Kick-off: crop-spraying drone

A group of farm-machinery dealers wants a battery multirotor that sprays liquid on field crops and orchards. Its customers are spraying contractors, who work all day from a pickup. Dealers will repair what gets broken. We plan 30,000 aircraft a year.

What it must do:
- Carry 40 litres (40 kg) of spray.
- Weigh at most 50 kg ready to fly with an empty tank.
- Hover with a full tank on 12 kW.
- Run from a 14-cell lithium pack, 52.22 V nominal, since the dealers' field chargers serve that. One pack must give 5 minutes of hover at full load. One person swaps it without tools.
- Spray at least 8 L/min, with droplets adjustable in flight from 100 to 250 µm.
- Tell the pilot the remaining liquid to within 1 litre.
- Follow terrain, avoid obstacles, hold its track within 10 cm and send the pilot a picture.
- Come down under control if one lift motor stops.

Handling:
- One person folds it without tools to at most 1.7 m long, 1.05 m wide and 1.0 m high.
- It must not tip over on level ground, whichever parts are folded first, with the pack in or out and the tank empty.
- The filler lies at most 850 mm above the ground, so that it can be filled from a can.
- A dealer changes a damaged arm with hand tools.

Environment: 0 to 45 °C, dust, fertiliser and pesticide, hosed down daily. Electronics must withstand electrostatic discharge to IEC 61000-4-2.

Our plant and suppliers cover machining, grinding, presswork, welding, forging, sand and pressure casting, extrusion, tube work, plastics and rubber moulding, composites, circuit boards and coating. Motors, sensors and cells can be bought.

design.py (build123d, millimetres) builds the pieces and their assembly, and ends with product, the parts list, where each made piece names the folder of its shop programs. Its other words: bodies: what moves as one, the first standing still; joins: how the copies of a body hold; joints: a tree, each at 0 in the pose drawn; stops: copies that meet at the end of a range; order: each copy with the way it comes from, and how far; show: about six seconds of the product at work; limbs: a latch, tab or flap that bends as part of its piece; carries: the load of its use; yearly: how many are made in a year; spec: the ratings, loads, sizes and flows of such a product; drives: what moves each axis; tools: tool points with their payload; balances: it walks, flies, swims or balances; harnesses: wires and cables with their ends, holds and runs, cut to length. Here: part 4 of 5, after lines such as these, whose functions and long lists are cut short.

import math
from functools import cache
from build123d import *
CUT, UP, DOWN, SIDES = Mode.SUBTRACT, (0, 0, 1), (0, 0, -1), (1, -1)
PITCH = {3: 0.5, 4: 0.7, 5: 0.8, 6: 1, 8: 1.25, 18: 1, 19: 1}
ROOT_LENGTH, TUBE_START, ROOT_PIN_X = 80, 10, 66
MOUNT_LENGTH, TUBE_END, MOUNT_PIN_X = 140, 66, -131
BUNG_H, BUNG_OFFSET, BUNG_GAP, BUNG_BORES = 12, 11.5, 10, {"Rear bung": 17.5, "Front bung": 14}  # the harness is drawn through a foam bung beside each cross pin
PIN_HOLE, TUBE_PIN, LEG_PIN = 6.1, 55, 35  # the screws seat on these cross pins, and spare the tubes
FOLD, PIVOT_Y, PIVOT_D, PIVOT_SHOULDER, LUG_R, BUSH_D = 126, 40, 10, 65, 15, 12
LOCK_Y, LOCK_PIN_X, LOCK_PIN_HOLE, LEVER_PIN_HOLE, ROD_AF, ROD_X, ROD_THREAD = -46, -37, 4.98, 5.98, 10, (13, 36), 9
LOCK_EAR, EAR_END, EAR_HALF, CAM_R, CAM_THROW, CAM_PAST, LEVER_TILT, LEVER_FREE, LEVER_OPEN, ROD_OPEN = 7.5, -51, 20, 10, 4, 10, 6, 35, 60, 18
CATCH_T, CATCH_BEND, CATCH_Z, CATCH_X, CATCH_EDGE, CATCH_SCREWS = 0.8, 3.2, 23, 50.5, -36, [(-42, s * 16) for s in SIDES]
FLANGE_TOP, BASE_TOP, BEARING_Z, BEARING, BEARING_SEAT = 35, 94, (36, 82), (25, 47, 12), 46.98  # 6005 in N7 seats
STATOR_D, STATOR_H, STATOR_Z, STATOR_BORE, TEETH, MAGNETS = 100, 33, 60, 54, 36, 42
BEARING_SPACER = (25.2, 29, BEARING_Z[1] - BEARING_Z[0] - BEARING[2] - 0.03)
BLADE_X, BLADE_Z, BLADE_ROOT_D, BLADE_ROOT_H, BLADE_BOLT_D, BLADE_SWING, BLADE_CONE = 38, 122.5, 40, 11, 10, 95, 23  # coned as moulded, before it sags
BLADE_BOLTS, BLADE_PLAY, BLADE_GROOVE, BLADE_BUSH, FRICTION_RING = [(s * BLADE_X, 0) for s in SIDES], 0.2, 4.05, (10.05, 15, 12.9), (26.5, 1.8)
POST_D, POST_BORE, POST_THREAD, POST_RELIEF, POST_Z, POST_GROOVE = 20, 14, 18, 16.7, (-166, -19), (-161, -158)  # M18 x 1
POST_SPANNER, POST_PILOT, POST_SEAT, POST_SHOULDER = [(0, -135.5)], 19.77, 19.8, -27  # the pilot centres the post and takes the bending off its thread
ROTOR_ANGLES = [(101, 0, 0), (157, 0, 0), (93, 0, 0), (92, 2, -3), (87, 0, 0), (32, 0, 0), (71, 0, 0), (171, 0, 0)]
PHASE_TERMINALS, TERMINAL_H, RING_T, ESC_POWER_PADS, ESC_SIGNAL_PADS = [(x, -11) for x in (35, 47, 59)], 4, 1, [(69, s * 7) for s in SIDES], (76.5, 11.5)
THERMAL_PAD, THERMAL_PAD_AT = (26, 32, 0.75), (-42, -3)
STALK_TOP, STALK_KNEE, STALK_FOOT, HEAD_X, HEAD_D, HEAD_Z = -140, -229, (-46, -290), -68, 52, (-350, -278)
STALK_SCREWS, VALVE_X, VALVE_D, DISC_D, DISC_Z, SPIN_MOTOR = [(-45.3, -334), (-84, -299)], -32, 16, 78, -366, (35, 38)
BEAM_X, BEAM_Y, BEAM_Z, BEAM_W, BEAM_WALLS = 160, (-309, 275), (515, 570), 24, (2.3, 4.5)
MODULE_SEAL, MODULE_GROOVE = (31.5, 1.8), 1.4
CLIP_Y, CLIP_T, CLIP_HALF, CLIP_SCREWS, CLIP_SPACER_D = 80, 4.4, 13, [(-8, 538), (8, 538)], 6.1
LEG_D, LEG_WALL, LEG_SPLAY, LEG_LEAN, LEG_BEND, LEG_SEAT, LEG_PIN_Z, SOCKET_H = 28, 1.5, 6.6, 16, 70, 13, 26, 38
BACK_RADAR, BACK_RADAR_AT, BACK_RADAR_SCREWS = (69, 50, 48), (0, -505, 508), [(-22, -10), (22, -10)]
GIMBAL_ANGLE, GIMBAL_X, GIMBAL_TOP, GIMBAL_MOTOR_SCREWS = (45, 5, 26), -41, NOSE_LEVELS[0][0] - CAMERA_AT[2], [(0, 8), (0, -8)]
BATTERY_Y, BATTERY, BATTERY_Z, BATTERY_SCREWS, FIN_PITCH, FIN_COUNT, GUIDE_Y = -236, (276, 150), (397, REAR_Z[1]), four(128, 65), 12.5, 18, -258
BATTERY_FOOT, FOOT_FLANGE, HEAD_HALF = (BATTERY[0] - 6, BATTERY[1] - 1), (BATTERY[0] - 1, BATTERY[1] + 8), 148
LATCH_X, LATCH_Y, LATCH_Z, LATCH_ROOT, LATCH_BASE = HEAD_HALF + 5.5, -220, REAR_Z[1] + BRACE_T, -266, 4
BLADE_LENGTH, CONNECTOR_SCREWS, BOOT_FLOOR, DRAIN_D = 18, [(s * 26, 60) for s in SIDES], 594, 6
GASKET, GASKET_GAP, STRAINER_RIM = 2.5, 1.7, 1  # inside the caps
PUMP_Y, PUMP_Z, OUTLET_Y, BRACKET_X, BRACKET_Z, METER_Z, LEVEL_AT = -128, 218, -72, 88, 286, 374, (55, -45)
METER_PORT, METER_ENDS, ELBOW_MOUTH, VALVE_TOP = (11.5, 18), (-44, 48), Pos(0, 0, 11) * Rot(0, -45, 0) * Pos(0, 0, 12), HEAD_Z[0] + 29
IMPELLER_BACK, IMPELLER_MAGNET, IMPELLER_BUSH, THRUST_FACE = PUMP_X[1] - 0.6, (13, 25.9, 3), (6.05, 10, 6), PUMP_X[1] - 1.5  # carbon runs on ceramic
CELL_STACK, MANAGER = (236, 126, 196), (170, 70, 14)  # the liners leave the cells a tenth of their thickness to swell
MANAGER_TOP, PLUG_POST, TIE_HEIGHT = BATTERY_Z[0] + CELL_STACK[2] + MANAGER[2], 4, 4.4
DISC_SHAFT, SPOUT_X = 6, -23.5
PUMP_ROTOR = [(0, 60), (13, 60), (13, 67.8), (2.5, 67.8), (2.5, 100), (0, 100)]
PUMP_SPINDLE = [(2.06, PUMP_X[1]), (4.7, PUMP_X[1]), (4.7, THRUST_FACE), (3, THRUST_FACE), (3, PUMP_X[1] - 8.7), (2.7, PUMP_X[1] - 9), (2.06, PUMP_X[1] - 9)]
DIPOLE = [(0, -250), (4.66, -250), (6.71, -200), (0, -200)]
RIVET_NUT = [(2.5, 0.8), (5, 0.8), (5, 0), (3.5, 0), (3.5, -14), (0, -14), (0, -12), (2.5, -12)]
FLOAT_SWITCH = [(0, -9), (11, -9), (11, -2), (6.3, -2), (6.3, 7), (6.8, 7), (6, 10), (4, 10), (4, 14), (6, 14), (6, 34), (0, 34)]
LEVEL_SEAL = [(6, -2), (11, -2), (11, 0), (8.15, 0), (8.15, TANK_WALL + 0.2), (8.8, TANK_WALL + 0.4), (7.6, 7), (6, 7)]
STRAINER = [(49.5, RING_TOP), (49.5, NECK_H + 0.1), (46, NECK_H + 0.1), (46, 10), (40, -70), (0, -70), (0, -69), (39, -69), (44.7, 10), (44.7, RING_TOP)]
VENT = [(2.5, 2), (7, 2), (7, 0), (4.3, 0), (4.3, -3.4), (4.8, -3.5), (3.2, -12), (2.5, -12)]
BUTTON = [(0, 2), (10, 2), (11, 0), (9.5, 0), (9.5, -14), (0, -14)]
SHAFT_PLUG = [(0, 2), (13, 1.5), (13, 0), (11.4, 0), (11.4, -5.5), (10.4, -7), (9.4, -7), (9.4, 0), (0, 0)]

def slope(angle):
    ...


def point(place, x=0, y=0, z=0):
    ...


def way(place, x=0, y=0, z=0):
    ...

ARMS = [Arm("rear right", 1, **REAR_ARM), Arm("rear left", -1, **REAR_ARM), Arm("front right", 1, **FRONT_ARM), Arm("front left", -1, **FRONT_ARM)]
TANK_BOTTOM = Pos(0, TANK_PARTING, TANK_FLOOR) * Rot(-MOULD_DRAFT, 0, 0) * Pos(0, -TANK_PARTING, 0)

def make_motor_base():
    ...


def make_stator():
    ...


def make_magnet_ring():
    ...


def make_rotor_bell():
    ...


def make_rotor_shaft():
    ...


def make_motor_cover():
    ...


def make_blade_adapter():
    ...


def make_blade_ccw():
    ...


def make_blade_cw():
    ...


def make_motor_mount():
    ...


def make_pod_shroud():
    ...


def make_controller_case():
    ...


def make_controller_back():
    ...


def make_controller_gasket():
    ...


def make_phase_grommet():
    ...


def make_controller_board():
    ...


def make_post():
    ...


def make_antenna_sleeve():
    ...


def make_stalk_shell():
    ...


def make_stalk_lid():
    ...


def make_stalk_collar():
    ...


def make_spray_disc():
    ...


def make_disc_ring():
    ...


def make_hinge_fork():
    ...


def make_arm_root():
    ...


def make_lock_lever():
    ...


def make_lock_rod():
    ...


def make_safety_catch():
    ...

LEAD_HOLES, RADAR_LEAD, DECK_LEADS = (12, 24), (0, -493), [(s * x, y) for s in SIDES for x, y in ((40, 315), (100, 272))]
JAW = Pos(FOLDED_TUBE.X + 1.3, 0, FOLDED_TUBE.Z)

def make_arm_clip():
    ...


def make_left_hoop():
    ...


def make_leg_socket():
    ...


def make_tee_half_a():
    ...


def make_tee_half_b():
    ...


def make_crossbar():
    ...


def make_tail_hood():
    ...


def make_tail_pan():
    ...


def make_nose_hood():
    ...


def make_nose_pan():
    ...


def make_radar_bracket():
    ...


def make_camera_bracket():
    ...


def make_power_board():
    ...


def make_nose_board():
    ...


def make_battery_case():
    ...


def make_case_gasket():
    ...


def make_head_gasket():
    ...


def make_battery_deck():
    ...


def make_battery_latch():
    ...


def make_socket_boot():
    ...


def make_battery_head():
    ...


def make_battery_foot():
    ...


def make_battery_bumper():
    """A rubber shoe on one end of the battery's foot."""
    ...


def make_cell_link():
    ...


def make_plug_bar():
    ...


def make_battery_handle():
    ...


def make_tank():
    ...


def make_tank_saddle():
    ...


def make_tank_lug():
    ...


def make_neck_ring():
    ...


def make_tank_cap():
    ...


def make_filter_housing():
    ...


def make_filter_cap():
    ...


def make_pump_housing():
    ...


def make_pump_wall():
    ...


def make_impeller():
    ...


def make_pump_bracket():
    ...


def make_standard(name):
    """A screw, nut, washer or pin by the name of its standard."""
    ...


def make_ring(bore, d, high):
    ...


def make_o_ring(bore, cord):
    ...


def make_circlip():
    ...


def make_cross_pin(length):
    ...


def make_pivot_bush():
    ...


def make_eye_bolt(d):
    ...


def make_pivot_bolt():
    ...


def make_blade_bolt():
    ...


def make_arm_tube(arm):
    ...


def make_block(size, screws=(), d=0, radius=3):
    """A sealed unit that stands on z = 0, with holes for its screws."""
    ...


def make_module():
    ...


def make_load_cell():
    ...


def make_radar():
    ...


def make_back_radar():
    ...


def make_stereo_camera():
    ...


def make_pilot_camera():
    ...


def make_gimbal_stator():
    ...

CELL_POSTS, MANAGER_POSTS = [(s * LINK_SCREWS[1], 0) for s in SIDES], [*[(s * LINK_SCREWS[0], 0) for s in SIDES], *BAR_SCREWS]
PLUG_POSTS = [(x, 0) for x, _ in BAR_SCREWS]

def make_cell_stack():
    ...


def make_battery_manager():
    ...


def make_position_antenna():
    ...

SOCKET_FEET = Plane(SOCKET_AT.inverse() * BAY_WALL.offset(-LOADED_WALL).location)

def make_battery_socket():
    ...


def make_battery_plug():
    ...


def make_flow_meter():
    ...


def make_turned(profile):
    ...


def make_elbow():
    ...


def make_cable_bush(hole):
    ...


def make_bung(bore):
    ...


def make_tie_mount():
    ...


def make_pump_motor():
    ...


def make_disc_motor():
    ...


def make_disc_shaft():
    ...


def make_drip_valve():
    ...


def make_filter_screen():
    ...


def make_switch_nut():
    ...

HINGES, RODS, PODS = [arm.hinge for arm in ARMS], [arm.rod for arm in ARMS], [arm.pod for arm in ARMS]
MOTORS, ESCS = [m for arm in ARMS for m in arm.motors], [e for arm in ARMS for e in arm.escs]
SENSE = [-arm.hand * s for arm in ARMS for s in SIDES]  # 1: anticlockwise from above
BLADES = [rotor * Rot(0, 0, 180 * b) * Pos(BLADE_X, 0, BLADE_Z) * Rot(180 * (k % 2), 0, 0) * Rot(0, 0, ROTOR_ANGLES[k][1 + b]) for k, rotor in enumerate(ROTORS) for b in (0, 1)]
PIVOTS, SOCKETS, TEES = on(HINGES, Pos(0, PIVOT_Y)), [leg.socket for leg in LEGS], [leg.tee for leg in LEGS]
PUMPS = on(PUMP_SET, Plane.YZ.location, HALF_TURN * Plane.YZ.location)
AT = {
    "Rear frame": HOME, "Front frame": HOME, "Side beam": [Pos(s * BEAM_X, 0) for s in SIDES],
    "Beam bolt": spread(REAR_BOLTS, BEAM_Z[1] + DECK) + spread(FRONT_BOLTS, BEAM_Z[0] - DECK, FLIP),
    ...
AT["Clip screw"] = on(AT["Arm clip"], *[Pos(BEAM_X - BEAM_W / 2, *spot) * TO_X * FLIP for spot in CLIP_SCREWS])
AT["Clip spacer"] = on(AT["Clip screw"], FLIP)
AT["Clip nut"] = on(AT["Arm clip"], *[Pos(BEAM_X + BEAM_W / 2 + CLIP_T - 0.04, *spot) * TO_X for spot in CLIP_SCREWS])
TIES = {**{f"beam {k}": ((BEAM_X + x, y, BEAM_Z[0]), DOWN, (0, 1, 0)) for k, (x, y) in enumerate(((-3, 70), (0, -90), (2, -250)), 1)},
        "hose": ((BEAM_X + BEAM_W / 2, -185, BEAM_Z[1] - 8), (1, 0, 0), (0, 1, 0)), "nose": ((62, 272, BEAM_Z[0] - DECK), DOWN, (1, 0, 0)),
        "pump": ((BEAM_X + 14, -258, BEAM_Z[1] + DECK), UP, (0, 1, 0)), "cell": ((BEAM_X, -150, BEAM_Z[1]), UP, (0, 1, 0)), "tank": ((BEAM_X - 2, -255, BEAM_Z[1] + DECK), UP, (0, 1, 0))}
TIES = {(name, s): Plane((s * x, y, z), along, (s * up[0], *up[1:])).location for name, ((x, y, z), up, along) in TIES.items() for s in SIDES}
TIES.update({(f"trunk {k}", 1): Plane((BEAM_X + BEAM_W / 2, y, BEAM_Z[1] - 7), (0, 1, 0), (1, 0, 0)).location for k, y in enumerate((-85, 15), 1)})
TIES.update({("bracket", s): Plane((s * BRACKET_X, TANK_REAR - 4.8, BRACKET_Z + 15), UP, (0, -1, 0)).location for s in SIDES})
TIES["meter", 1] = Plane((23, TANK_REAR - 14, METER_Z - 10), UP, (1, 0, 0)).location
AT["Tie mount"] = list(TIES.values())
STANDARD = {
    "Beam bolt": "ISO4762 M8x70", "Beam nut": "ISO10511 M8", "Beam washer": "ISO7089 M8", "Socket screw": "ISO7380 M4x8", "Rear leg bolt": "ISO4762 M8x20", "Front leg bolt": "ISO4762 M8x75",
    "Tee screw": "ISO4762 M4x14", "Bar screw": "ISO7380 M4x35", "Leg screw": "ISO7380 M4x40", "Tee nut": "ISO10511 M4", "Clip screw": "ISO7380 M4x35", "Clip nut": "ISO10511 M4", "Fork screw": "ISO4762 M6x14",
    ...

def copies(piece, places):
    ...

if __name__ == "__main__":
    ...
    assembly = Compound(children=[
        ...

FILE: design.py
        *copies(make_left_hoop(), AT["Left hoop"]),  # Left hoop
        *copies(make_leg_socket(), AT["Leg socket"]),  # Leg socket
        *copies(make_cross_pin(LEG_PIN), AT["Leg pin"]),  # Leg pin
        *copies(make_standard(STANDARD["Socket screw"]), AT["Socket screw"]),  # Socket screw
        *copies(make_standard(STANDARD["Rear leg bolt"]), AT["Rear leg bolt"]),  # Rear leg bolt
        *copies(make_standard(STANDARD["Front leg bolt"]), AT["Front leg bolt"]),  # Front leg bolt
        *copies(make_crossbar(), AT["Crossbar"]),  # Crossbar
        *copies(make_tee_half_a(), AT["Tee half A"]),  # Tee half A
        *copies(make_tee_half_b(), AT["Tee half B"]),  # Tee half B
        *copies(make_standard(STANDARD["Tee screw"]), AT["Tee screw"]),  # Tee screw
        *copies(make_standard(STANDARD["Bar screw"]), AT["Bar screw"]),  # Bar screw
        *copies(make_standard(STANDARD["Leg screw"]), AT["Leg screw"]),  # Leg screw
        *copies(make_standard(STANDARD["Tee nut"]), AT["Tee nut"]),  # Tee nut
        *copies(make_arm_clip(), AT["Arm clip"]),  # Arm clip
        *copies(make_hinge_fork(), AT["Hinge fork"]),  # Hinge fork
        *copies(make_standard(STANDARD["Fork screw"]), AT["Fork screw"]),  # Fork screw
        *copies(make_block((16, 12, 6), radius=1), AT["Arm sensor"]),  # Arm sensor
        *copies(make_pivot_bolt(), AT["Pivot bolt"]),  # Pivot bolt
        *copies(make_standard(STANDARD["Pivot washer"]), AT["Pivot washer"]),  # Pivot washer
        *copies(make_standard(STANDARD["Pivot nut"]), AT["Pivot nut"]),  # Pivot nut
        *copies(make_standard(STANDARD["Lock pin"]), AT["Lock pin"]),  # Lock pin
        *copies(make_eye_bolt(5), AT["Rod eye"]),  # Rod eye
        *copies(make_lock_rod(), AT["Lock rod"]),  # Lock rod
        *copies(make_standard(STANDARD["Rod nut"]), AT["Rod nut"]),  # Rod nut
        *copies(make_eye_bolt(6), AT["Eye bolt"]),  # Eye bolt
        *copies(make_lock_lever(), AT["Lock lever"]),  # Lock lever
        *copies(make_standard(STANDARD["Lever pin"]), AT["Lever pin"]),  # Lever pin
        *copies(make_arm_root(), AT["Arm root"]),  # Arm root
        *copies(make_safety_catch(), AT["Safety catch"]),  # Safety catch
        *copies(make_standard(STANDARD["Catch screw"]), AT["Catch screw"]),  # Catch screw
        *copies(make_pivot_bush(), AT["Pivot bush"]),  # Pivot bush
        *copies(make_arm_tube(ARMS[0]), AT["Rear right tube"]),  # Rear right tube
        *copies(make_arm_tube(ARMS[1]), AT["Rear left tube"]),  # Rear left tube
        *copies(make_arm_tube(ARMS[2]), AT["Front right tube"]),  # Front right tube
        *copies(make_arm_tube(ARMS[3]), AT["Front left tube"]),  # Front left tube
        *copies(make_cross_pin(TUBE_PIN), AT["Tube pin"]),  # Tube pin
        *copies(make_standard(STANDARD["Tube screw"]), AT["Tube screw"]),  # Tube screw
        *copies(make_standard(STANDARD["Band screw"]), AT["Band screw"]),  # Band screw
        *copies(make_bung(BUNG_BORES["Rear bung"]), AT["Rear bung"]),  # Rear bung
        *copies(make_bung(BUNG_BORES["Front bung"]), AT["Front bung"]),  # Front bung
        *copies(make_motor_mount(), AT["Motor mount"]),  # Motor mount
        *copies(make_post(), AT["Post"]),  # Post
        *copies(make_pod_shroud(), AT["Pod shroud"]),  # Pod shroud
        *copies(make_standard(STANDARD["Shroud screw"]), AT["Shroud screw"]),  # Shroud screw
        *copies(make_controller_back(), AT["Controller back"]),  # Controller back
        *copies(make_controller_gasket(), AT["Controller gasket"]),  # Controller gasket
        *copies(make_controller_board(), AT["Controller board"]),  # Controller board
        *copies(make_ring(4, 9, TERMINAL_H), AT["Phase terminal"]),  # Phase terminal
        *copies(make_standard(STANDARD["Phase screw"]), AT["Phase screw"]),  # Phase screw
        *copies(make_phase_grommet(), AT["Phase grommet"]),  # Phase grommet
        *copies(make_controller_case(), AT["Controller case"]),  # Controller case
        *copies(make_block(THERMAL_PAD, radius=0), AT["Thermal pad"]),  # Thermal pad
        *copies(make_standard(STANDARD["Controller screw"]), AT["Controller screw"]),  # Controller screw
        *copies(make_standard(STANDARD["Lid screw"]), AT["Lid screw"]),  # Lid screw
        *copies(make_motor_base(), AT["Motor base"]),  # Motor base
        *copies(make_stator(), AT["Stator"]),  # Stator
        *copies(make_standard(STANDARD["Motor screw"]), AT["Motor screw"]),  # Motor screw
        *copies(make_standard(STANDARD["Motor dowel"]), AT["Motor dowel"]),  # Motor dowel
        *copies(make_standard(STANDARD["Stator pin"]), AT["Stator pin"]),  # Stator pin
        *copies(make_ring(32.1, BEARING[1], BEARING[2]), AT["Bearing outer ring"]),  # Bearing outer ring
        *copies(make_ring(BEARING[0], 32, BEARING[2]), AT["Bearing inner ring"]),  # Bearing inner ring
        *copies(make_ring(*BEARING_SPACER), AT["Bearing spacer"]),  # Bearing spacer
        *copies(make_rotor_shaft(), AT["Rotor shaft"]),  # Rotor shaft
        *copies(make_turned(SHAFT_PLUG), AT["Shaft plug"]),  # Shaft plug
        *copies(make_circlip(), AT["Circlip"]),  # Circlip
        *copies(make_rotor_bell(), AT["Rotor bell"]),  # Rotor bell
        *copies(make_magnet_ring(), AT["Magnet ring"]),  # Magnet ring
        *copies(make_motor_cover(), AT["Motor cover"]),  # Motor cover
        *copies(make_blade_adapter(), AT["Blade adapter"]),  # Blade adapter
        *copies(make_standard(STANDARD["Adapter screw"]), AT["Adapter screw"]),  # Adapter screw
        *copies(make_blade_bolt(), AT["Blade bolt"]),  # Blade bolt
        *copies(make_ring(*BLADE_BUSH), AT["Blade bush"]),  # Blade bush
        *copies(make_ring(BLADE_BUSH[1] + 0.1, BLADE_ROOT_D - 3, 1), AT["Blade washer"]),  # Blade washer
        *copies(make_o_ring(*FRICTION_RING), AT["Friction ring"]),  # Friction ring
        *copies(make_blade_ccw(), AT["Blade CCW"]),  # Blade CCW
        *copies(make_blade_cw(), AT["Blade CW"]),  # Blade CW
        *copies(make_stalk_shell(), AT["Stalk shell"]),  # Stalk shell
        *copies(make_stalk_lid(), AT["Stalk lid"]),  # Stalk lid
        *copies(make_stalk_collar(), AT["Stalk collar"]),  # Stalk collar
        *copies(make_standard(STANDARD["Stalk screw"]), AT["Stalk screw"]),  # Stalk screw
        *copies(make_disc_motor(), AT["Disc motor"]),  # Disc motor
        *copies(make_drip_valve(), AT["Drip valve"]),  # Drip valve
        *copies(make_standard(STANDARD["Collar screw"]), AT["Collar screw"]),  # Collar screw
        *copies(make_standard(STANDARD["Collar nut"]), AT["Collar nut"]),  # Collar nut
        *copies(make_disc_shaft(), AT["Disc shaft"]),  # Disc shaft
        *copies(make_spray_disc(), AT["Spray disc"]),  # Spray disc
        *copies(make_disc_ring(), AT["Disc ring"]),  # Disc ring
        *copies(make_standard(STANDARD["Disc screw"]), AT["Disc screw"]),  # Disc screw
        *copies(make_antenna_sleeve(), AT["Antenna sleeve"]),  # Antenna sleeve
        *copies(make_turned(DIPOLE), AT["Radio antenna"]),  # Radio antenna
        *copies(make_power_board(), AT["Power board"]),  # Power board
        *copies(make_battery_socket(), AT["Battery socket"]),  # Battery socket
        *copies(make_socket_boot(), AT["Socket boot"]),  # Socket boot
        *copies(make_standard(STANDARD["Connector screw"]), AT["Connector screw"]),  # Connector screw
        *copies(make_battery_latch(), AT["Battery latch"]),  # Battery latch
        *copies(make_standard(STANDARD["Latch screw"]), AT["Latch screw"]),  # Latch screw
        *copies(make_nose_board(), AT["Nose board"]),  # Nose board
        *copies(make_standard(STANDARD["Board screw"]), AT["Board screw"]),  # Board screw
        *copies(make_module(), AT["Radio module"]),  # Radio module
        *copies(make_module(), AT["Avionics module"]),  # Avionics module
        *copies(make_module(), AT["Spray module"]),  # Spray module
        *copies(make_o_ring(*MODULE_SEAL), AT["Module seal"]),  # Module seal
        *copies(make_standard(STANDARD["Module screw"]), AT["Module screw"]),  # Module screw
        *copies(make_standard(STANDARD["Module nut"]), AT["Module nut"]),  # Module nut
        *copies(make_radar(), AT["Radar"]),  # Radar
        *copies(make_stereo_camera(), AT["Stereo camera"]),  # Stereo camera
        *copies(make_standard(STANDARD["Sensor screw"]), AT["Sensor screw"]),  # Sensor screw
        *copies(make_position_antenna(), AT["Position antenna"]),  # Position antenna
        *copies(make_cable_bush(LEAD_HOLES[0]), AT["Small cable bush"]),  # Small cable bush
        *copies(make_cable_bush(LEAD_HOLES[1]), AT["Cable bush"]),  # Cable bush
        *copies(make_tail_hood(), AT["Tail hood"]),  # Tail hood
        *copies(make_tail_pan(), AT["Tail pan"]),  # Tail pan
        *copies(make_nose_hood(), AT["Nose hood"]),  # Nose hood
        *copies(make_nose_pan(), AT["Nose pan"]),  # Nose pan
        *copies(make_standard(STANDARD["Cover screw"]), AT["Cover screw"]),  # Cover screw
        *copies(make_back_radar(), AT["Back radar"]),  # Back radar
        *copies(make_radar_bracket(), AT["Radar bracket"]),  # Radar bracket
        *copies(make_standard(STANDARD["Radar screw"]), AT["Radar screw"]),  # Radar screw
        *copies(make_camera_bracket(), AT["Camera bracket"]),  # Camera bracket
        *copies(make_gimbal_stator(), AT["Gimbal stator"]),  # Gimbal stator
        *copies(make_pilot_camera(), AT["Pilot camera"]),  # Pilot camera
        *copies(make_standard(STANDARD["Bracket screw"]), AT["Bracket screw"]),  # Bracket screw
        *copies(make_standard(STANDARD["Gimbal screw"]), AT["Gimbal screw"]),  # Gimbal screw
        *copies(make_load_cell(), AT["Load cell"]),  # Load cell
        *copies(make_standard(STANDARD["Cell screw"]), AT["Cell screw"]),  # Cell screw
        *copies(make_tank_saddle(), AT["Tank saddle"]),  # Tank saddle
        *copies(make_tank_lug(), AT["Tank lug"]),  # Tank lug
        *copies(make_standard(STANDARD["Tank lock screw"]), AT["Tank lock screw"]),  # Tank lock screw
        *copies(make_tank(), AT["Tank"]),  # Tank
        *copies(make_neck_ring(), AT["Neck ring"]),  # Neck ring
        *copies(make_tank_cap(), AT["Tank cap"]),  # Tank cap
        *copies(make_ring(95, 105, GASKET), AT["Cap gasket"]),  # Cap gasket
        *copies(make_turned(VENT), AT["Cap vent"]),  # Cap vent
        *copies(make_turned(STRAINER), AT["Filler strainer"]),  # Filler strainer
        *copies(make_turned(RIVET_NUT), AT["Tank nut"]),  # Tank nut
        *copies(make_standard(STANDARD["Tank screw"]), AT["Tank screw"]),  # Tank screw
        *copies(make_turned(LEVEL_SEAL), AT["Level seal"]),  # Level seal
        *copies(make_turned(FLOAT_SWITCH), AT["Level sensor"]),  # Level sensor
        *copies(make_flow_meter(), AT["Flow meter"]),  # Flow meter
        *copies(make_filter_housing(), AT["Filter housing"]),  # Filter housing
        *copies(make_filter_cap(), AT["Filter cap"]),  # Filter cap
        *copies(make_filter_screen(), AT["Filter screen"]),  # Filter screen
        *copies(make_ring(50, 56, GASKET), AT["Filter gasket"]),  # Filter gasket
        *copies(make_pump_housing(), AT["Pump housing"]),  # Pump housing
        *copies(make_pump_wall(), AT["Pump wall"]),  # Pump wall
        *copies(make_pump_motor(), AT["Pump motor"]),  # Pump motor
        *copies(make_turned(PUMP_ROTOR), AT["Pump rotor"]),  # Pump rotor
        *copies(make_impeller(), AT["Impeller"]),  # Impeller
        *copies(make_ring(*IMPELLER_BUSH), AT["Impeller bush"]),  # Impeller bush
        *copies(make_turned(PUMP_SPINDLE), AT["Pump spindle"]),  # Pump spindle
        *copies(make_ring(*IMPELLER_MAGNET), AT["Impeller magnet"]),  # Impeller magnet
        *copies(make_o_ring(37.8, 1.8), AT["Pump seal"]),  # Pump seal
        *copies(make_standard(STANDARD["Pump screw"]), AT["Pump screw"]),  # Pump screw
        *copies(make_o_ring(16.5, 1.8), AT["Inlet seal"]),  # Inlet seal
        *copies(make_elbow(), AT["Pump elbow"]),  # Pump elbow
        *copies(make_pump_bracket(), AT["Pump bracket"]),  # Pump bracket
        *copies(make_battery_case(), AT["Battery case"]),  # Battery case
        *copies(make_case_gasket(), AT["Case gasket"]),  # Case gasket
        *copies(make_battery_deck(), AT["Battery deck"]),  # Battery deck
        *copies(make_head_gasket(), AT["Head gasket"]),  # Head gasket
        *copies(make_battery_head(), AT["Battery head"]),  # Battery head
        *copies(make_battery_foot(), AT["Battery foot"]),  # Battery foot
        *copies(make_battery_handle(), AT["Battery handle"]),  # Battery handle
        *copies(make_battery_bumper(), AT["Battery bumper"]),  # Battery bumper
        *copies(make_cell_stack(), AT["Cell stack"]),  # Cell stack
        *copies(make_battery_manager(), AT["Battery manager"]),  # Battery manager
        *copies(make_turned(BUTTON), AT["Battery switch"]),  # Battery switch
        *copies(make_switch_nut(), AT["Switch nut"]),  # Switch nut
        *copies(make_block((220, 185, 9.5), radius=0), AT["Case liner"]),  # Case liner
        *copies(make_battery_plug(), AT["Battery plug"]),  # Battery plug
        *copies(make_standard(STANDARD["Plug screw"]), AT["Plug screw"]),  # Plug screw
        *copies(make_cell_link(), AT["Cell link"]),  # Cell link
        *copies(make_plug_bar(), AT["Plug bar"]),  # Plug bar
        *copies(make_standard(STANDARD["Terminal screw"]), AT["Terminal screw"]),  # Terminal screw
        *copies(make_standard(STANDARD["Head screw"]), AT["Head screw"]),  # Head screw
        *copies(make_standard(STANDARD["Foot screw"]), AT["Foot screw"]),  # Foot screw
        *copies(make_standard(STANDARD["Handle screw"]), AT["Handle screw"]),  # Handle screw
        *copies(make_standard(STANDARD["Handle nut"]), AT["Handle nut"]),  # Handle nut
        *copies(make_standard(STANDARD["Clip screw"]), AT["Clip screw"]),  # Clip screw
        *copies(make_ring(4.3, CLIP_SPACER_D - 0.1, BEAM_W), AT["Clip spacer"]),  # Clip spacer
        *copies(make_standard(STANDARD["Clip nut"]), AT["Clip nut"]),  # Clip nut
        *copies(make_tie_mount(), AT["Tie mount"]),  # Tie mount
    ])


# ---------------------------------------------------------------- product

BLACK, GREY, DARK = "#262626 plastic", "#a9abab plastic", "#2b2b2c paint"
MADE = {
    ("aluminium A380", DARK): ["Rear frame", "Front frame", "Leg socket", "Hinge fork", "Arm root", "Lock lever", "Motor mount", "Controller case", "Motor base", "Rotor bell"],
    ("aluminium 6061-T6", "#2b2b2c anodised aluminium"): ["Side beam", "Rear brace", "Front brace", "Crossbar", "Post", "Blade adapter"],
    ("aluminium 6061-T4", DARK): ["Right hoop", "Left hoop"],
    ("aluminium 6063-T6", "#2b2b2c anodised aluminium"): ["Camera bracket"],
    ("aluminium 6063-T6", "#77797b anodised aluminium"): ["Battery case"],
    ("stainless steel 303", "stainless steel"): ["Lock rod", "Rotor shaft"],
    ("stainless spring steel 301", "stainless steel"): ["Safety catch"],
    ("PA6-GF30", BLACK): ["Tee half A", "Tee half B", "Arm clip", "Controller back", "Motor cover", "Stalk shell", "Stalk lid", "Stalk collar", "Radar bracket", "Pump bracket", "Battery handle", "Battery latch"],
    ("PA6-GF30", "#252d38 plastic"): ["Blade CCW", "Blade CW"],
    ("ASA", BLACK): ["Pod shroud", "Antenna sleeve"],
    ("ASA", GREY): ["Tail hood", "Tail pan", "Nose hood", "Nose pan"],
    ("acetal (POM)", BLACK): ["Spray disc", "Disc ring"],
    ("PBT-GF30", BLACK): ["Impeller"],
    ("PP", BLACK): ["Tank cap", "Filter cap", "Pump housing"],
    ("PPS-GF40", BLACK): ["Pump wall"],
    ("HDPE", BLACK): ["Filter housing"],
    ("HDPE", "#eef0f0 plastic"): ["Tank", "Neck ring", "Tank saddle", "Tank lug"],
    ("PC-ABS V0", "#58595b plastic"): ["Battery head", "Battery deck"],
    ("PC-ABS V0", GREY): ["Battery foot"],
    ("rubber EPDM", "black rubber"): ["Battery bumper", "Socket boot", "Phase grommet"],
    ("foam", "black foam"): ["Controller gasket", "Case gasket", "Head gasket"],
    ("copper", "tin"): ["Cell link", "Plug bar"],
    ("FR4", "black"): ["Controller board", "Power board", "Nose board"],
}


def unit(name, material, finish, grams, threads=(), **more):
    return {"bought": name, "material": material, "finish": finish, "grams": grams, "threads": threads, **more}


def thread(d, start, end, male=False):
    return {"male": male, "d": d, "pitch": PITCH[d], "from": start, "to": end}


def terminals(spots, top):
    return [thread(5, [x, y, top], [x, y, top - 8]) for x, y in spots]


LIFT_MOTOR, PUMP_MOTOR = "frameless outrunner motor 100 x 33, 48 rpm/V, 52 V 4000 W", "sealed brushless pump motor 52 V 80 W with driver and coupling magnet"
ATOMIZER_MOTOR, GIMBAL_UNIT = "sealed brushless atomizer motor in an aluminium housing 52 x 41, 52 V 260 W with driver", "12 MP pilot camera with tilt gimbal motor and angle sensor, 12 V 4 W"
BOUGHT = {
    **{f"{arm.name.capitalize()} tube": unit(f"carbon fibre tube 48 x 44 x {arm.length - TUBE_END - TUBE_START}, cross-drilled, {arm.name}", "carbon fibre", "#202022 plastic",
                                             round(0.45 * (arm.length - TUBE_END - TUBE_START))) for arm in ARMS},
    "Arm sensor": unit("inductive proximity sensor 16 x 12 x 6, 12 V", "PBT", BLACK, 3),
    "Eye bolt": unit("eye bolt DIN 444 B M6 x 30, A2", "stainless steel", "stainless steel", 11, [thread(6, [-12, 0, 0], [-30, 0, 0], True)]),
    "Rod eye": unit("eye bolt DIN 444 B M5 x 25, A2", "stainless steel", "stainless steel", 7, [thread(5, [-9, 0, 0], [-25, 0, 0], True)]),
    "Pivot bolt": unit("shoulder screw 10 x 65, M8, ISO 7379, A2", "stainless steel", "stainless steel", 54, [thread(8, [0, 0, -PIVOT_SHOULDER - 2], [0, 0, -PIVOT_SHOULDER - 13], True)]),
    **{name: unit(f"round standoff 6 x {length}, M4 at both ends, A2", "stainless steel", "stainless steel", round(0.22 * length - 2), [thread(4, [0, 0, s * length / 2], [0, 0, s * (length / 2 - 10)]) for s in SIDES])
       for name, length in (("Tube pin", TUBE_PIN), ("Leg pin", LEG_PIN))},
    "Beam spacer": unit("spacer tube 8.4 x 12 x 55, aluminium", "aluminium", "aluminium", 8.6),
    "Friction ring": {"bought": "ORING 26.5x1.8", "material": "rubber FKM"},
    "Pivot bush": unit("flanged composite bush 10 x 12 x 12, flange 18", "mild steel strip with sintered bronze and PTFE lining", "tin-plated steel", 4.3),
    "Thermal pad": unit("self-adhesive thermal gap pad 26 x 32 x 0.75, 5 W/mK", "silicone", "blue silicone", 1.8),
    "Phase terminal": unit("solder-in screw terminal M4, REDCUBE 74650074", "brass", "tin", 1.9, [thread(4, [0, 0, TERMINAL_H], [0, 0, 0])]),
    "Stator": unit(LIFT_MOTOR, "electrical steel and copper", "copper", 880),
    "Magnet ring": unit(LIFT_MOTOR, "steel", "#303031 paint", 295),
    "Bearing outer ring": {"bought": "BEARING 6005"},
    "Bearing inner ring": {"bought": "BEARING 6005"},
    "Circlip": unit("shaft circlip DIN 471 25 x 1.2, groove 23.9 x 1.3", "spring steel", "blackened spring steel", 1.8),
    "Blade bolt": unit("low-head shoulder screw 10 x 17, M8, A2", "stainless steel", "blackened steel", 18, [thread(8, [0, 0, -17], [0, 0, -25], True)]),
    "Blade washer": unit("PTFE friction washer 15.1 x 37 x 1", "PTFE", "white plastic", 2),
    "Blade bush": unit("plain bronze bush 10 x 15 x 13", "bronze", "bronze", 11),
    "Bearing spacer": unit("ground spacer tube 25.2 x 29 x 33.97, aluminium", "aluminium", "aluminium", 15),
    "Shaft plug": unit("sealing plug for a 22 mm bore", "rubber EPDM", "black rubber", 2),
    "Disc motor": unit(ATOMIZER_MOTOR, "aluminium", DARK, 190),
    "Disc shaft": unit(ATOMIZER_MOTOR, "stainless steel", "stainless steel", 8, [thread(3, [0, 0, DISC_Z + 7], [0, 0, DISC_Z + 13])]),
    "Drip valve": unit("anti-drip check valve with spout, for 8 mm hose", "PA6", BLACK, 9),
    "Radio antenna": unit("sleeve dipole antenna 2.4 and 5.8 GHz", "brass", "brass", 8),
    "Battery socket": unit("sealed blade power socket with floating contacts, 60 V 350 A, with data contacts", "PBT", BLACK, 110,
                           [thread(4, *[point(SOCKET_FEET.location, x, y, z) for z in (0, -9)]) for x, y in CONNECTOR_SCREWS]),
    "Battery plug": unit("blade power plug, 60 V 350 A, with data contacts", "PBT", BLACK, 85, terminals(PLUG_POSTS, PLUG_POST)),
    "Radio module": unit("sealed radio link module 2.4 and 5.8 GHz, 12 V 5 W", "aluminium", "aluminium", 85),
    "Avionics module": unit("sealed flight controller with IMU, compass and barometer, 12 V 6 W", "aluminium", "aluminium", 90),
    "Spray module": unit("sealed spray and weighing controller, 12 V 2 W", "aluminium", "aluminium", 80),
    "Radar": unit("omnidirectional phased-array radar, 24 V 15 W", "PC", "#3a3b3d plastic", 520),
    "Stereo camera": unit("stereo camera with spotlights, 12 V 10 W", "aluminium", DARK, 170),
    "Position antenna": unit("helical dual-band GNSS antenna with RTK receiver, CAN, 12 V 0.7 W, M4 stud", "PC", BLACK, 20, [thread(4, [0, 0, 0], [0, 0, -8], True)]),
    "Back radar": unit("rear and downward radar, 12 V 4 W", "PC", "#48484a plastic", 130, [thread(4, [x, y, 0], [x, y, -9]) for x, y in BACK_RADAR_SCREWS]),
    "Gimbal stator": unit(GIMBAL_UNIT, "aluminium", DARK, 20, [thread(3, [-z, y, 0], [-z, y, 6]) for y, z in GIMBAL_MOTOR_SCREWS]),
    "Pilot camera": unit(GIMBAL_UNIT, "aluminium", DARK, 50),
    "Load cell": unit("digital bending beam load cell 50 kg, CAN, 12 V", "aluminium", "aluminium", 30),
    "Clip spacer": unit("spacer tube 4.3 x 6 x 24, A2", "stainless steel", "stainless steel", 2.6),
    "Cable bush": unit("flanged rubber cable bush for a 24 mm hole", "rubber EPDM", "black rubber", 0.7),
    "Small cable bush": unit("flanged rubber cable bush for a 12 mm hole", "rubber EPDM", "black rubber", 0.3),
    "Tie mount": unit("self-adhesive cable tie mount 13 x 13", "PA66", BLACK, 0.4),
    **{name: unit(f"closed-cell foam cable bung for a 44 mm bore, hole {bore}", "EPDM foam", "black foam", 2.5) for name, bore in BUNG_BORES.items()},
    "Cap vent": unit("push-in duckbill vent valve for an 8 mm hole, FKM", "rubber FKM", "black rubber", 1.2),
    "Level seal": unit("tank grommet 12 x 16 for a 3 mm wall, FKM", "rubber FKM", "black rubber", 2.2),
    "Inlet seal": {"bought": "ORING 16.5x1.8", "material": "rubber FKM"},
    "Module seal": {"bought": "ORING 31.5x1.8", "material": "rubber FKM"},
    "Filler strainer": unit("filler strainer basket 99, 40 mesh", "PP", BLACK, 30),
    "Cap gasket": unit("skinned sponge gasket 95 x 105 x 2.5, FKM", "FKM foam", "black rubber", 2.5),
    "Filter gasket": unit("skinned sponge gasket 50 x 56 x 2.5, FKM", "FKM foam", "black rubber", 0.8),
    "Tank nut": unit("closed-end rivet nut M5 with a seal under its head, A2", "stainless steel", "stainless steel", 3, [thread(5, [0, 0, 0.8], [0, 0, -12])]),
    "Level sensor": unit("float level switch with a barbed 12 mm stem", "PP", BLACK, 10),
    "Flow meter": unit("twin electromagnetic flow meter 0.25 to 12 L/min, 12 V", "PPS", BLACK, 150),
    "Filter screen": unit("suction screen cartridge 50, 100 mesh", "PP", "stainless steel", 20),
    "Pump motor": unit(PUMP_MOTOR, "aluminium", "#3a3b3d paint", 170),
    "Pump rotor": unit(PUMP_MOTOR, "steel", "steel", 35),
    "Impeller magnet": unit("encapsulated four-pole ring magnet 26 x 13 x 3", "neodymium", BLACK, 8),
    "Impeller bush": unit("carbon-graphite pump bush 6 x 10 x 6", "carbon graphite", BLACK, 0.6),
    "Pump spindle": unit("ground alumina spindle sleeve 4 x 6 x 9 with thrust collar", "alumina ceramic", "white ceramic", 0.8),
    "Pump seal": {"bought": "ORING 37.8x1.8", "material": "rubber FKM"},
    "Pump elbow": unit("push-in 45 degree stem elbow for 8 mm hose", "PP", BLACK, 4),
    "Cell stack": unit("stack of 14 lithium polymer pouch cells in series, 52.22 V 30 Ah", "lithium polymer", "aluminium", 8700, terminals(CELL_POSTS, CELL_STACK[2] + MANAGER[2])),
    "Battery manager": unit("14S battery protection module 350 A with balancer, fuse and thermistors", "aluminium", "aluminium", 260, terminals(MANAGER_POSTS, MANAGER[2])),
    "Battery switch": unit("sealed lit push button M19 x 1, short", "PC", GREY, 8, [thread(19, [0, 0, -1], [0, 0, -8], True)]),
    "Switch nut": unit("panel nut M19 x 1", "brass", "nickel", 3.4, [thread(19, [0, 0, 0], [0, 0, 3])]),
    "Case liner": unit("self-adhesive graphite-wrapped soft foam pad 220 x 185 x 9.5", "silicone foam", "grey foam", 105),
}
PIECES = {
    **{name: {"folder": name.lower().replace(" ", "_"), "material": material, "finish": finish} for (material, finish), names in MADE.items() for name in names},
    **{name: {"bought": size, "material": "stainless steel A2", "finish": "stainless steel"} for name, size in STANDARD.items()},
    **BOUGHT,
}
PIECES["Safety catch"]["flexible"] = True
PIECES["Post"]["threads"] = [thread(POST_THREAD, [0, 0, POST_Z[1]], [0, 0, POST_SHOULDER + 1.5], True)]
PIECES["Motor mount"]["threads"] = [thread(POST_THREAD, [0, 0, POST_SHOULDER], [0, 0, POST_Z[1] - 1])]


def share(k, of, *names):
    """The k-th of so many equal shares of each piece's copies."""
    return [f"{name}-{i + 1}" for name in names for n in [len(AT[name]) // of] for i in range(k * n, (k + 1) * n)]


def every(*names):
    return share(0, 1, *names)


def pairs(first, second, how):
    """Joins each copy of the first piece to its copy of the second."""
    return [[copy, f"{second}-{k * len(AT[second]) // len(AT[first]) + 1}", how] for k, copy in enumerate(every(first))]


def hinge(name, parent, place, sense=1, **more):
    return {"name": name, "type": "hinge", "on": parent, "moves": name, "at": place.position, "axis": way(place, z=sense), **more}


TUBES = [f"{arm.name.capitalize()} tube-1" for arm in ARMS]
ROTOR_NAMES = [f"{arm.name} {level} rotor" for arm in ARMS for level in ("upper", "lower")]
BLADE_NAMES = [name.replace("rotor", f"blade {b}") for name in ROTOR_NAMES for b in "ab"]
BLADE_COPIES = [f"Blade {'CCW' if s > 0 else 'CW'}-{2 * SENSE[:k].count(s) + b}" for k, s in enumerate(SENSE) for b in (1, 2)]
PUMP_NAMES, DISC_NAMES = ["right pump", "left pump"], ["right atomizer", "left atomizer"]
JAW_NAMES, JAW_LIFT = ["right clip jaw", "left clip jaw"], 7.5
CATCH_NAMES, CATCH_LIFT, LATCH_OPEN = [f"{arm.name} safety catch" for arm in ARMS], 8, 7
ARM_PIECES = ["Arm root", "Pivot bush", "Safety catch", "Catch screw", "Tube pin", "Tube screw", "Band screw", "Motor mount", "Motor dowel", "Post", "Pod shroud", "Shroud screw",
              "Controller back", "Controller gasket", "Controller board", "Phase terminal", "Phase grommet", "Phase screw", "Controller case", "Thermal pad", "Controller screw", "Lid screw",
              "Motor base", "Stator", "Stator pin", "Motor screw", "Bearing outer ring"]
BATTERY_PIECES = ["Battery case", "Battery head", "Battery foot", "Battery handle", "Battery bumper", "Cell stack", "Battery manager", "Battery switch", "Battery plug", "Battery deck", "Case gasket", "Head gasket",
                  "Switch nut", "Case liner", "Cell link", "Plug bar", "Terminal screw", "Plug screw", "Head screw", "Foot screw", "Handle screw", "Handle nut"]


def parked(rotors, turns=0):
    """Adapters across their arms; the front ones a little turned, to clear frame and legs."""
    return {ROTOR_NAMES[k]: 90 + 12 * ARMS[k // 2].hand * (k > 3) - ROTOR_ANGLES[k][0] + 360 * turns * SENSE[k] for k in rotors}


def stowed(rotors):
    """Blades back along their arms; the rear lower ones outward."""
    return {BLADE_NAMES[2 * k + b]: (-90 if k in (1, 3) else 90) * s - ROTOR_ANGLES[k][1 + b] for k in rotors for b, s in enumerate(SIDES)}


def before_folding(a):
    """The lock is open and the blades are stowed; a rear arm follows the front arm on its side."""
    name, rotors = ARMS[a].name, [2 * a, 2 * a + 1]
    rear_rotors = [k % 4 for k in rotors]
    first = {**before_folding(a + 2), f"{ARMS[a + 2].name} arm": ARMS[a + 2].fold} if a < 2 else {**parked(rear_rotors + rotors), **stowed(rear_rotors + rotors), JAW_NAMES[a - 2]: JAW_LIFT}
    return {**first, CATCH_NAMES[a]: CATCH_LIFT, f"{name} lock lever": LEVER_FREE, f"{name} lock rod": ROD_OPEN}


BODIES, JOINTS, STOPS, DRIVES = {"frame": every("Rear frame")}, [], [], []
for a, arm in enumerate(ARMS):
    fold, rod, lever, n = f"{arm.name} arm", f"{arm.name} lock rod", f"{arm.name} lock lever", a + 1
    hanging = ["Stalk shell", "Stalk lid", "Stalk collar", "Stalk screw", "Collar screw", "Collar nut", "Disc motor", "Drip valve", "Rear bung"] if arm.rear else ["Antenna sleeve", "Radio antenna", "Front bung"]
    BODIES[fold] = [TUBES[a], *share(a % 2, 2, *hanging), *share(a, 4, *ARM_PIECES)]
    BODIES[rod], BODIES[lever] = share(a, 4, "Rod eye", "Lock rod", "Rod nut", "Eye bolt"), share(a, 4, "Lock lever", "Lever pin")
    JOINTS += [hinge(fold, "frame", PIVOTS[a], range=[0, arm.fold], after=before_folding(a), holds_by=[f"Pivot bush-{2 * n}", f"Hinge fork-{n}"]),  # in flight the lock holds it
               hinge(rod, "frame", arm.rod, -1, range=[0, ROD_OPEN], after={CATCH_NAMES[a]: CATCH_LIFT, lever: LEVER_FREE}, holds_by="hand"),
               hinge(lever, rod, AT["Eye bolt"][a], -1, range=[0, LEVER_OPEN], after={CATCH_NAMES[a]: CATCH_LIFT}, holds_by=[f"Safety catch-{n}", f"Lock lever-{n}"])]
    faces = [f"Arm root-{n}", f"Hinge fork-{n}"]
    STOPS += [{"joint": fold, "at": 0, "between": faces}, {"joint": fold, "at": arm.fold, "between": faces if arm.rear else [TUBES[a], f"Arm clip-{n - 2}"]},
              {"joint": lever, "at": 0, "between": [f"Lock lever-{n}", faces[0]]}]
    for k in (2 * a, 2 * a + 1):
        rotor = ROTOR_NAMES[k]
        BODIES[rotor] = share(k, 8, "Rotor bell", "Bearing inner ring", "Bearing spacer", "Rotor shaft", "Circlip", "Magnet ring", "Motor cover", "Blade adapter", "Adapter screw", "Blade bolt", "Blade washer")
        BODIES[rotor] += [] if k % 2 else share(a, 4, "Shaft plug")
        JOINTS.append(hinge(rotor, fold, arm.motors[k % 2] * Pos(0, 0, STATOR_Z), SIDES[k % 2]))
        DRIVES.append({"joint": rotor, "by": share(k, 8, "Stator", "Magnet ring"), "rated": 9, "peak": 17, "speed": 15000})
        for b in (2 * k, 2 * k + 1):
            lag = ROTOR_ANGLES[k][1 + b % 2]
            BODIES[BLADE_NAMES[b]] = [BLADE_COPIES[b], *share(b, 16, "Friction ring", "Blade bush")]
            JOINTS.append(hinge(BLADE_NAMES[b], rotor, BLADES[b], range=[-BLADE_SWING - lag, BLADE_SWING - lag], holds_by=[f"Blade washer-{2 * b + 1}", f"Friction ring-{b + 1}"]))

for k in (0, 1):
    BODIES[PUMP_NAMES[k]], BODIES[DISC_NAMES[k]] = share(k, 2, "Pump rotor", "Impeller", "Impeller magnet", "Impeller bush"), share(k, 2, "Disc shaft", "Spray disc", "Disc ring", "Disc screw")
    JOINTS += [hinge(PUMP_NAMES[k], "frame", AT["Impeller magnet"][k]), hinge(DISC_NAMES[k], f"{ARMS[k].name} arm", AT["Disc motor"][k])]
    DRIVES += [{"joint": PUMP_NAMES[k], "by": share(k, 2, "Pump motor", "Pump rotor"), "rated": 0.08, "peak": 0.15, "speed": 54000},
               {"joint": DISC_NAMES[k], "by": share(k, 2, "Disc motor", "Disc shaft"), "rated": 0.17, "peak": 0.35, "speed": 72000}]
BODIES["camera tilt"], BODIES["battery"] = every("Pilot camera"), every(*BATTERY_PIECES)
JOINTS += [hinge("camera tilt", "frame", AT["Gimbal stator"][0], range=[-90, 30]),
           {"name": "battery", "type": "slide", "on": "frame", "moves": "battery", "at": [0, BATTERY_Y, BATTERY_Z[1]], "axis": UP, "range": [0, 290], "comes_out": True,
            "after": {"battery latch": LATCH_OPEN}, "holds_by": "hand"}]  # lowered by its handle until it sits on the frame and latches
DRIVES.append({"joint": "camera tilt", "by": every("Gimbal stator", "Pilot camera"), "rated": 0.03, "peak": 0.06, "speed": 90})
LIMBS = [{"name": name, "of": copy, "box": [point(JAW, -30.5, -CLIP_HALF - 1, 12), point(JAW, 23.5, CLIP_HALF + 1, 33)], "at": point(place * JAW, -25.3, 0, 12), "axis": way(place, y=-1), "range": [0, JAW_LIFT]}
         for name, copy, place in zip(JAW_NAMES, every("Arm clip"), AT["Arm clip"])]
LIMBS += [{"name": name, "of": copy, "box": [[LOCK_EAR + 4, -66, 11], [CATCH_X + 2, -34, CATCH_Z + 1]], "at": point(place, LOCK_EAR + 4, LOCK_Y, CATCH_Z), "axis": way(place, y=-1), "range": [0, CATCH_LIFT]}
          for name, copy, place in zip(CATCH_NAMES, every("Safety catch"), HINGES)]
LIMBS.append({"name": "battery latch", "of": "Battery latch-1", "box": [[HEAD_HALF, LATCH_ROOT + 0.5, LATCH_Z - 1], [LATCH_X + 4, LATCH_Y + 10, LATCH_Z + 32]],
              "at": [LATCH_X + 1.4, LATCH_ROOT + 0.5, LATCH_Z + 9], "axis": DOWN, "range": [0, LATCH_OPEN]})

TIE_SEATS = {"nose": "Front frame", "pump": "Rear frame", "tank": "Rear frame", "bracket": "Pump bracket", "meter": "Flow meter"}
JOINS = [
    *[[copy, every(TIE_SEATS.get(name, "Side beam"))[min(s, 0)], "glue"] for copy, (name, s) in zip(every("Tie mount"), TIES)],
    *[[tube, copy, "glue"] for a, tube in enumerate(TUBES) for copy in share(a, 4, "Arm root", "Motor mount")],
    *[join for row in [
        ("Pivot bush", "Arm root", "press"), ("Lock pin", "Hinge fork", "press"), ("Lever pin", "Lock lever", "press"),
        ("Thermal pad", "Controller case", "glue"), ("Phase terminal", "Controller board", "solder"), ("Phase grommet", "Controller gasket", "glue"),
        ("Stator", "Motor base", "glue"), ("Bearing outer ring", "Motor base", "press"), ("Bearing inner ring", "Rotor shaft", "press"),
        ("Rotor shaft", "Rotor bell", "press"), ("Magnet ring", "Rotor bell", "glue"), ("Circlip", "Rotor shaft", "snap"),
        ("Stalk collar", "Stalk shell", "clamp"), ("Stalk collar", "Stalk lid", "clamp"), ("Drip valve", "Stalk shell", "glue"),
        ("Disc ring", "Spray disc", "weld"), ("Radio antenna", "Antenna sleeve", "glue"),
        ("Battery socket", "Power board", "solder"), ("Arm sensor", "Hinge fork", "glue"), ("Tank saddle", "Tank", "weld"), ("Load cell", "Tank saddle", "rests"),
        ("Neck ring", "Tank", "weld"), ("Tank nut", "Tank", "crimp"), ("Cap vent", "Tank cap", "press"), ("Filter housing", "Tank", "weld"), ("Filter screen", "Filter housing", "press"),
        ("Level seal", "Tank", "press"), ("Level sensor", "Level seal", "press"), ("Pump elbow", "Pump housing", "weld"), ("Impeller magnet", "Impeller", "glue"), ("Pump bracket", "Pump motor", "glue"),
        ("Battery bumper", "Battery foot", "glue"), ("Cell stack", "Battery foot", "glue"), ("Battery manager", "Cell stack", "glue"), ("Case liner", "Cell stack", "glue"),
        ("Inlet seal", "Filter housing", "press"), ("Pump spindle", "Pump wall", "glue"), ("Impeller bush", "Impeller", "press"), ("Tank lug", "Tank", "weld"),
        ("Motor dowel", "Motor mount", "press"), ("Stator pin", "Motor base", "press"), ("Shaft plug", "Rotor shaft", "press"),
        ("Battery plug", "Battery deck", "glue"), ("Socket boot", "Battery socket", "press"),
        ("Cap gasket", "Tank cap", "press"), ("Tank cap", "Neck ring", "snap"), ("Filter gasket", "Filter cap", "press"), ("Filter cap", "Filter housing", "snap"),
    ] for join in pairs(*row)],
    *[[copy, "Front frame-1" if place.position.Y > 0 else "Rear frame-1", "press"] for name in ("Cable bush", "Small cable bush") for copy, place in zip(every(name), AT[name])],
    *[[ring, blade_copy, "press"] for name in ("Friction ring", "Blade bush") for ring, blade_copy in zip(every(name), BLADE_COPIES)],
    *[[pin, TUBES[k // 2], "glue"] for k, pin in enumerate(every("Tube pin"))],
    *[[bung, TUBES[k // 2], "press"] for k, bung in enumerate(every(*BUNG_BORES))],
    *[[copy, f"Side beam-{1 + (place.position.X < 0)}", "glue"] for copy, place in zip(every("Beam spacer"), AT["Beam spacer"])],
    *[[f"Antenna sleeve-{n}", f"Post-{n + 2}", "glue"] for n in (1, 2)],
]


# ---------------------------------------------------------------- order of assembly

def put(what, side=None, travel=40, **more):
    return {"put": what} if side is None else {"put": what, "from": side, "travel": travel, **more}


def drive(what, travel=None):
    """Steps that bring each of these screws, nuts or pins in along its own axis; parallel ones go in together."""
    steps = {}
    for copy in what:
        name, _, n = copy.rpartition("-")
        side = tuple(round(v, 6) for v in way(AT[name][int(n) - 1], z=1))
        length = STANDARD.get(name, "").partition("x")[2]
        steps.setdefault((name, side), put([], side, travel or float(length or 10) + 2))["put"].append(copy)
    return list(steps.values())


def group(name, steps, side, travel):
    return [{"group": name, "steps": steps}, put([f"@{name}"], side, travel)]


def motor_steps(k):
    out, own = way(MOTORS[k], z=1), lambda *names: share(k, 8, *names)
    bell = [put(own("Rotor bell")), put(own("Rotor shaft"), out, 80), put(own("Magnet ring"), -out, 70)]
    bearings = [put(share(2 * k + b, 16, "Bearing outer ring", "Bearing inner ring"), out * -s, 20) for b, s in enumerate(SIDES)]
    motor = [put(own("Motor base")), *drive(own("Stator pin")), bearings[0], put(own("Bearing spacer"), out, 50), bearings[1], put(own("Stator"), out),
             *group(f"bell {k + 1}", bell, out, 70), put(own("Circlip"), -out, 10)]
    board, aside = [put(own("Controller board")), *drive(own("Phase terminal"))], way(ESCS[k], z=1)
    return [*drive(own("Controller back", "Controller gasket"), 30), *group(f"controller {k + 1}", board, aside, 30), put(own("Phase grommet"), aside, 20),
            *drive(own("Motor dowel")), *group(f"motor {k + 1}", motor, out, 20), *drive(own("Motor screw", "Phase screw")),
            *drive(own("Thermal pad", "Controller case"), 30), *drive(own("Controller screw", "Lid screw"))]


def arm_steps(a):
    arm, own = ARMS[a], lambda *names: share(a, 4, *names)
    along, up = way(arm.hinge, 1), way(arm.hinge, z=arm.hand)
    tube = [put([TUBES[a]]), *drive(every(*BUNG_BORES)[2 * a:2 * a + 2], 65)]
    steps = [put(own("Arm root")), *drive(own("Pivot bush")), put(own("Safety catch"), along, 80), *drive(own("Catch screw")), *group(f"tube {a + 1}", tube, along, 75),
             put(own("Motor mount"), along, 80), *drive(own("Tube pin"), 60), *drive(own("Band screw", "Tube screw")), *motor_steps(2 * a), *motor_steps(2 * a + 1)]
    lever = [put(own("Eye bolt")), put(own("Lock lever"), way(arm.lever, z=1), 25), put(own("Lever pin"), up)]
    return [put(own("Rod eye"), along), put(own("Lock pin"), up, 24), put(own("Rod nut"), along), put(own("Lock rod"), along), *group(f"arm {a + 1}", steps, along, 40),
            *drive(own("Pivot bolt"), 80), *drive(own("Pivot washer", "Pivot nut")), *group(f"lever {a + 1}", lever, along, 20)]


def rotor_steps(k):
    out, own = way(MOTORS[k], z=1), lambda *names: share(k, 8, *names)
    steps = [put(own("Motor cover"), out, 70), put(own("Blade adapter"), out, 70), *drive(own("Adapter screw"))]
    for b in (2 * k, 2 * k + 1):
        ringed = [put([BLADE_COPIES[b]]), *drive(share(b, 16, "Blade bush", "Friction ring", "Blade washer"), 15)]
        steps += group(f"blade {b + 1}", ringed, way(BLADES[b], 1), 45)
    return steps + drive(own("Blade bolt"), 27)


def hanging_steps(k):
    own, down, aside = lambda *names: share(k, 2, *names), way(PODS[k], z=-1), way(PODS[k], y=1)
    disc = [put(own("Spray disc")), put(own("Disc ring"), -down, 15)]
    antenna = [put(own("Antenna sleeve")), put(own("Radio antenna"), way(PODS[k + 2], z=1), 115), put([f"Post-{k + 3}"], way(PODS[k + 2], z=1), 30)]
    stalk = [put(own("Stalk shell")), put(own("Disc motor", "Disc shaft"), aside), put(own("Drip valve"), aside), put([f"Post-{k + 1}"], aside), put(own("Stalk lid"), aside),
             *drive(own("Stalk screw")), put(own("Stalk collar"), -down, 180), *group(f"disc {k + 1}", disc, down, 20), *drive(own("Disc screw"))]
    return [*group(f"stalk {k + 1}", stalk, down, 115), *drive(own("Collar screw", "Collar nut")), *group(f"antenna {k + 1}", antenna, way(PODS[k + 2], z=-1), 115)]


def hoop_steps(k):
    steps = [put(every("Left hoop" if k else "Right hoop")), *drive(share(k, 2, "Leg socket", "Leg pin"), 40), *drive(share(k, 2, "Socket screw"))]
    return group(f"hoop {k + 1}", steps, DOWN, 90)


def pump_steps(k):
    own, out = lambda *names: share(k, 2, *names), way(PUMPS[k], z=1)
    steps = [put(own("Pump housing")), *group(f"impeller {k + 1}", [put(own("Impeller")), *drive(own("Impeller bush", "Impeller magnet"))], out, 20), put(own("Pump seal"), out, 10),
             *group(f"pump wall {k + 1}", [put(own("Pump wall")), put(own("Pump spindle"), -out, 12)], out, 15),
             put(own("Pump motor", "Pump rotor"), out, 10), *drive(own("Pump screw")), put(own("Pump bracket"), out, 55), put(own("Pump elbow"), UP, 15)]
    return [put(own("Inlet seal"), out, 10), *group(f"pump {k + 1}", steps, out, 15)]


def cap_steps(cap, gasket, angle):
    place = AT[cap][0]
    out = way(place, z=1)
    return [put(every(gasket), out), put(every(cap), out, turn={"at": place.position, "axis": out, "angle": angle})]


AFT, RIGHT = (0, -1, 0), (1, 0, 0)
ORDER = [
    put(every("Side beam")), put(every("Beam spacer"), UP, 60), put(every("Rear frame"), UP), put(every("Front frame"), DOWN, 70), *drive(every("Beam bolt", "Beam washer", "Beam nut")),
    *[put([copy], way(place, 1), 20) for copy, place in zip(every("Hinge fork"), HINGES)], *drive(every("Fork screw")),
    *[put([copy], way(place, 1), 25) for copy, place in zip(every("Arm sensor"), HINGES)],
    *drive(every("Tie mount")[:-3], 80), *hoop_steps(0), *hoop_steps(1), *drive(every("Rear leg bolt", "Front leg bolt")),
    *[put([f"Tee half {'BA'[k // 2]}-{k + 1}"], way(TEES[k % 2], z=-1), 20) for k in range(4)], *drive(every("Crossbar"), 25),
    *[put([f"Tee half {'AB'[k // 2]}-{k + 1}"], way(TEES[k % 2], z=1), 20) for k in range(4)], *drive(every("Tee screw", "Bar screw", "Leg screw", "Tee nut"), 45),
    *drive(every("Clip spacer"), 26), *[put([copy], way(place, 1), 20) for copy, place in zip(every("Arm clip"), AT["Arm clip"])], *drive(every("Clip screw", "Clip nut")),
    *drive(every("Load cell", "Cell screw", "Position antenna", "Cable bush", "Small cable bush")),
    *group("power board", [put(every("Power board")), put(every("Battery socket"), UP, 10)], UP, 90),
    *group("nose board", [put(every("Nose board")), *drive(every("Module seal", "Radio module", "Avionics module", "Spray module", "Module screw", "Module nut"))], DOWN, 80),
    *drive(every("Connector screw", "Board screw")), *drive(every("Radar", "Stereo camera"), 40), *drive(every("Sensor screw")),
    *[step for a in range(4) for step in arm_steps(a)],
    *group("tail pan", [put(every("Tail pan")), put(every("Radar bracket"), DOWN, 20), put(every("Back radar"), DOWN, 20), *drive(every("Radar screw"))], (0, -slope(LEG_LEAN), -1), 75),
    *group("tank", [
        put(every("Tank")), *drive(every("Neck ring"), 30), put(every("Tank saddle"), DOWN, 10), *drive(every("Tank lug", "Tank nut"), 16),
        *[put(every(name), way(TANK_BOTTOM, z=-1)) for name in ("Filter housing", "Level seal", "Level sensor")], put(every("Flow meter"), AFT, 10),
        put(every("Filter screen"), AFT, 105), *cap_steps("Filter cap", "Filter gasket", 90), *pump_steps(0), *pump_steps(1),
        *drive(every("Tank screw") + every("Tie mount")[-3:]), *drive(every("Filler strainer"), 100), *cap_steps("Tank cap", "Cap gasket", 35), *drive(every("Cap vent"), 20)], UP, 480),
    *drive(every("Tank lock screw")),
    put(every("Rear brace"), UP, 10), put(every("Front brace"), (0, 0.5, -1), 5.5), *drive(every("Brace screw", "Battery latch", "Latch screw")),
    *[step for k in range(8) for step in rotor_steps(k)], *drive(every("Shaft plug"), 35), *hanging_steps(0), *hanging_steps(1),
    *[put([copy], way(place, y=-1), 85) for copy, place in zip(every("Pod shroud"), MOTORS)], *drive(every("Shroud screw")),
    *group("nose pan", [put(every("Camera bracket")), put(every("Gimbal stator", "Pilot camera"), RIGHT, 45), *drive(every("Gimbal screw")),
                        put(every("Nose pan"), UP, 10), *drive(every("Bracket screw"))], DOWN, 60),
    put(every("Socket boot"), UP), put(every("Tail hood"), UP, 90), put(every("Nose hood"), UP, 210), *drive(every("Cover screw")),
    *group("battery", [
        put(every("Battery case")), put(["Case gasket-1"], DOWN, 10), put(every("Battery foot"), DOWN, 10), *drive(every("Foot screw")), put(every("Battery bumper"), DOWN, 25),
        *group("cells", [put(every("Cell stack")), *drive(every("Case liner"))], UP, 240),
        put(every("Battery manager"), UP), *drive(["Case gasket-2", *every("Battery deck", "Head gasket")]), put(every("Cell link", "Plug bar"), UP), *drive(every("Terminal screw")[:6], 30),
        put(every("Battery plug"), DOWN, 10), *drive(every("Terminal screw")[6:]),
        *group("battery head", [put(every("Battery head")), put(every("Battery handle", "Battery switch"), UP, 20), *drive(every("Switch nut", "Handle screw", "Handle nut"))], UP, 50),
        *drive(every("Head screw", "Plug screw"))], UP, 340),
]

# The liquid's way through the flow meter and the drip valve; hoses join them to each other and to the pump.
FLOWS = [{"of": "water", "bar": 2, "bore": bore, "in": point(AT[name][0], *start), "out": point(AT[name][0], *end)} for name, bore, start, end in [
    ("Flow meter", 5, (METER_PORT[0], METER_ENDS[0] + 2, METER_PORT[1]), (METER_PORT[0], METER_ENDS[1] - 2, METER_PORT[1])),
    ("Drip valve", 4, (0, 0, VALVE_TOP - 2), (SPOUT_X, 0, HEAD_Z[0] - 9))]]
FLOWS.append({"of": "water", "bar": 2, "bore": 3, "in": point(TANK_BOTTOM, 0, OUTLET_Y), "out": point(AT["Pump elbow"][0] * ELBOW_MOUTH, z=-2)})

WORKING = [{**parked(range(8), turns), **dict.fromkeys(PUMP_NAMES + DISC_NAMES, 720 * (turns - 1))} for turns in (1, 6)]
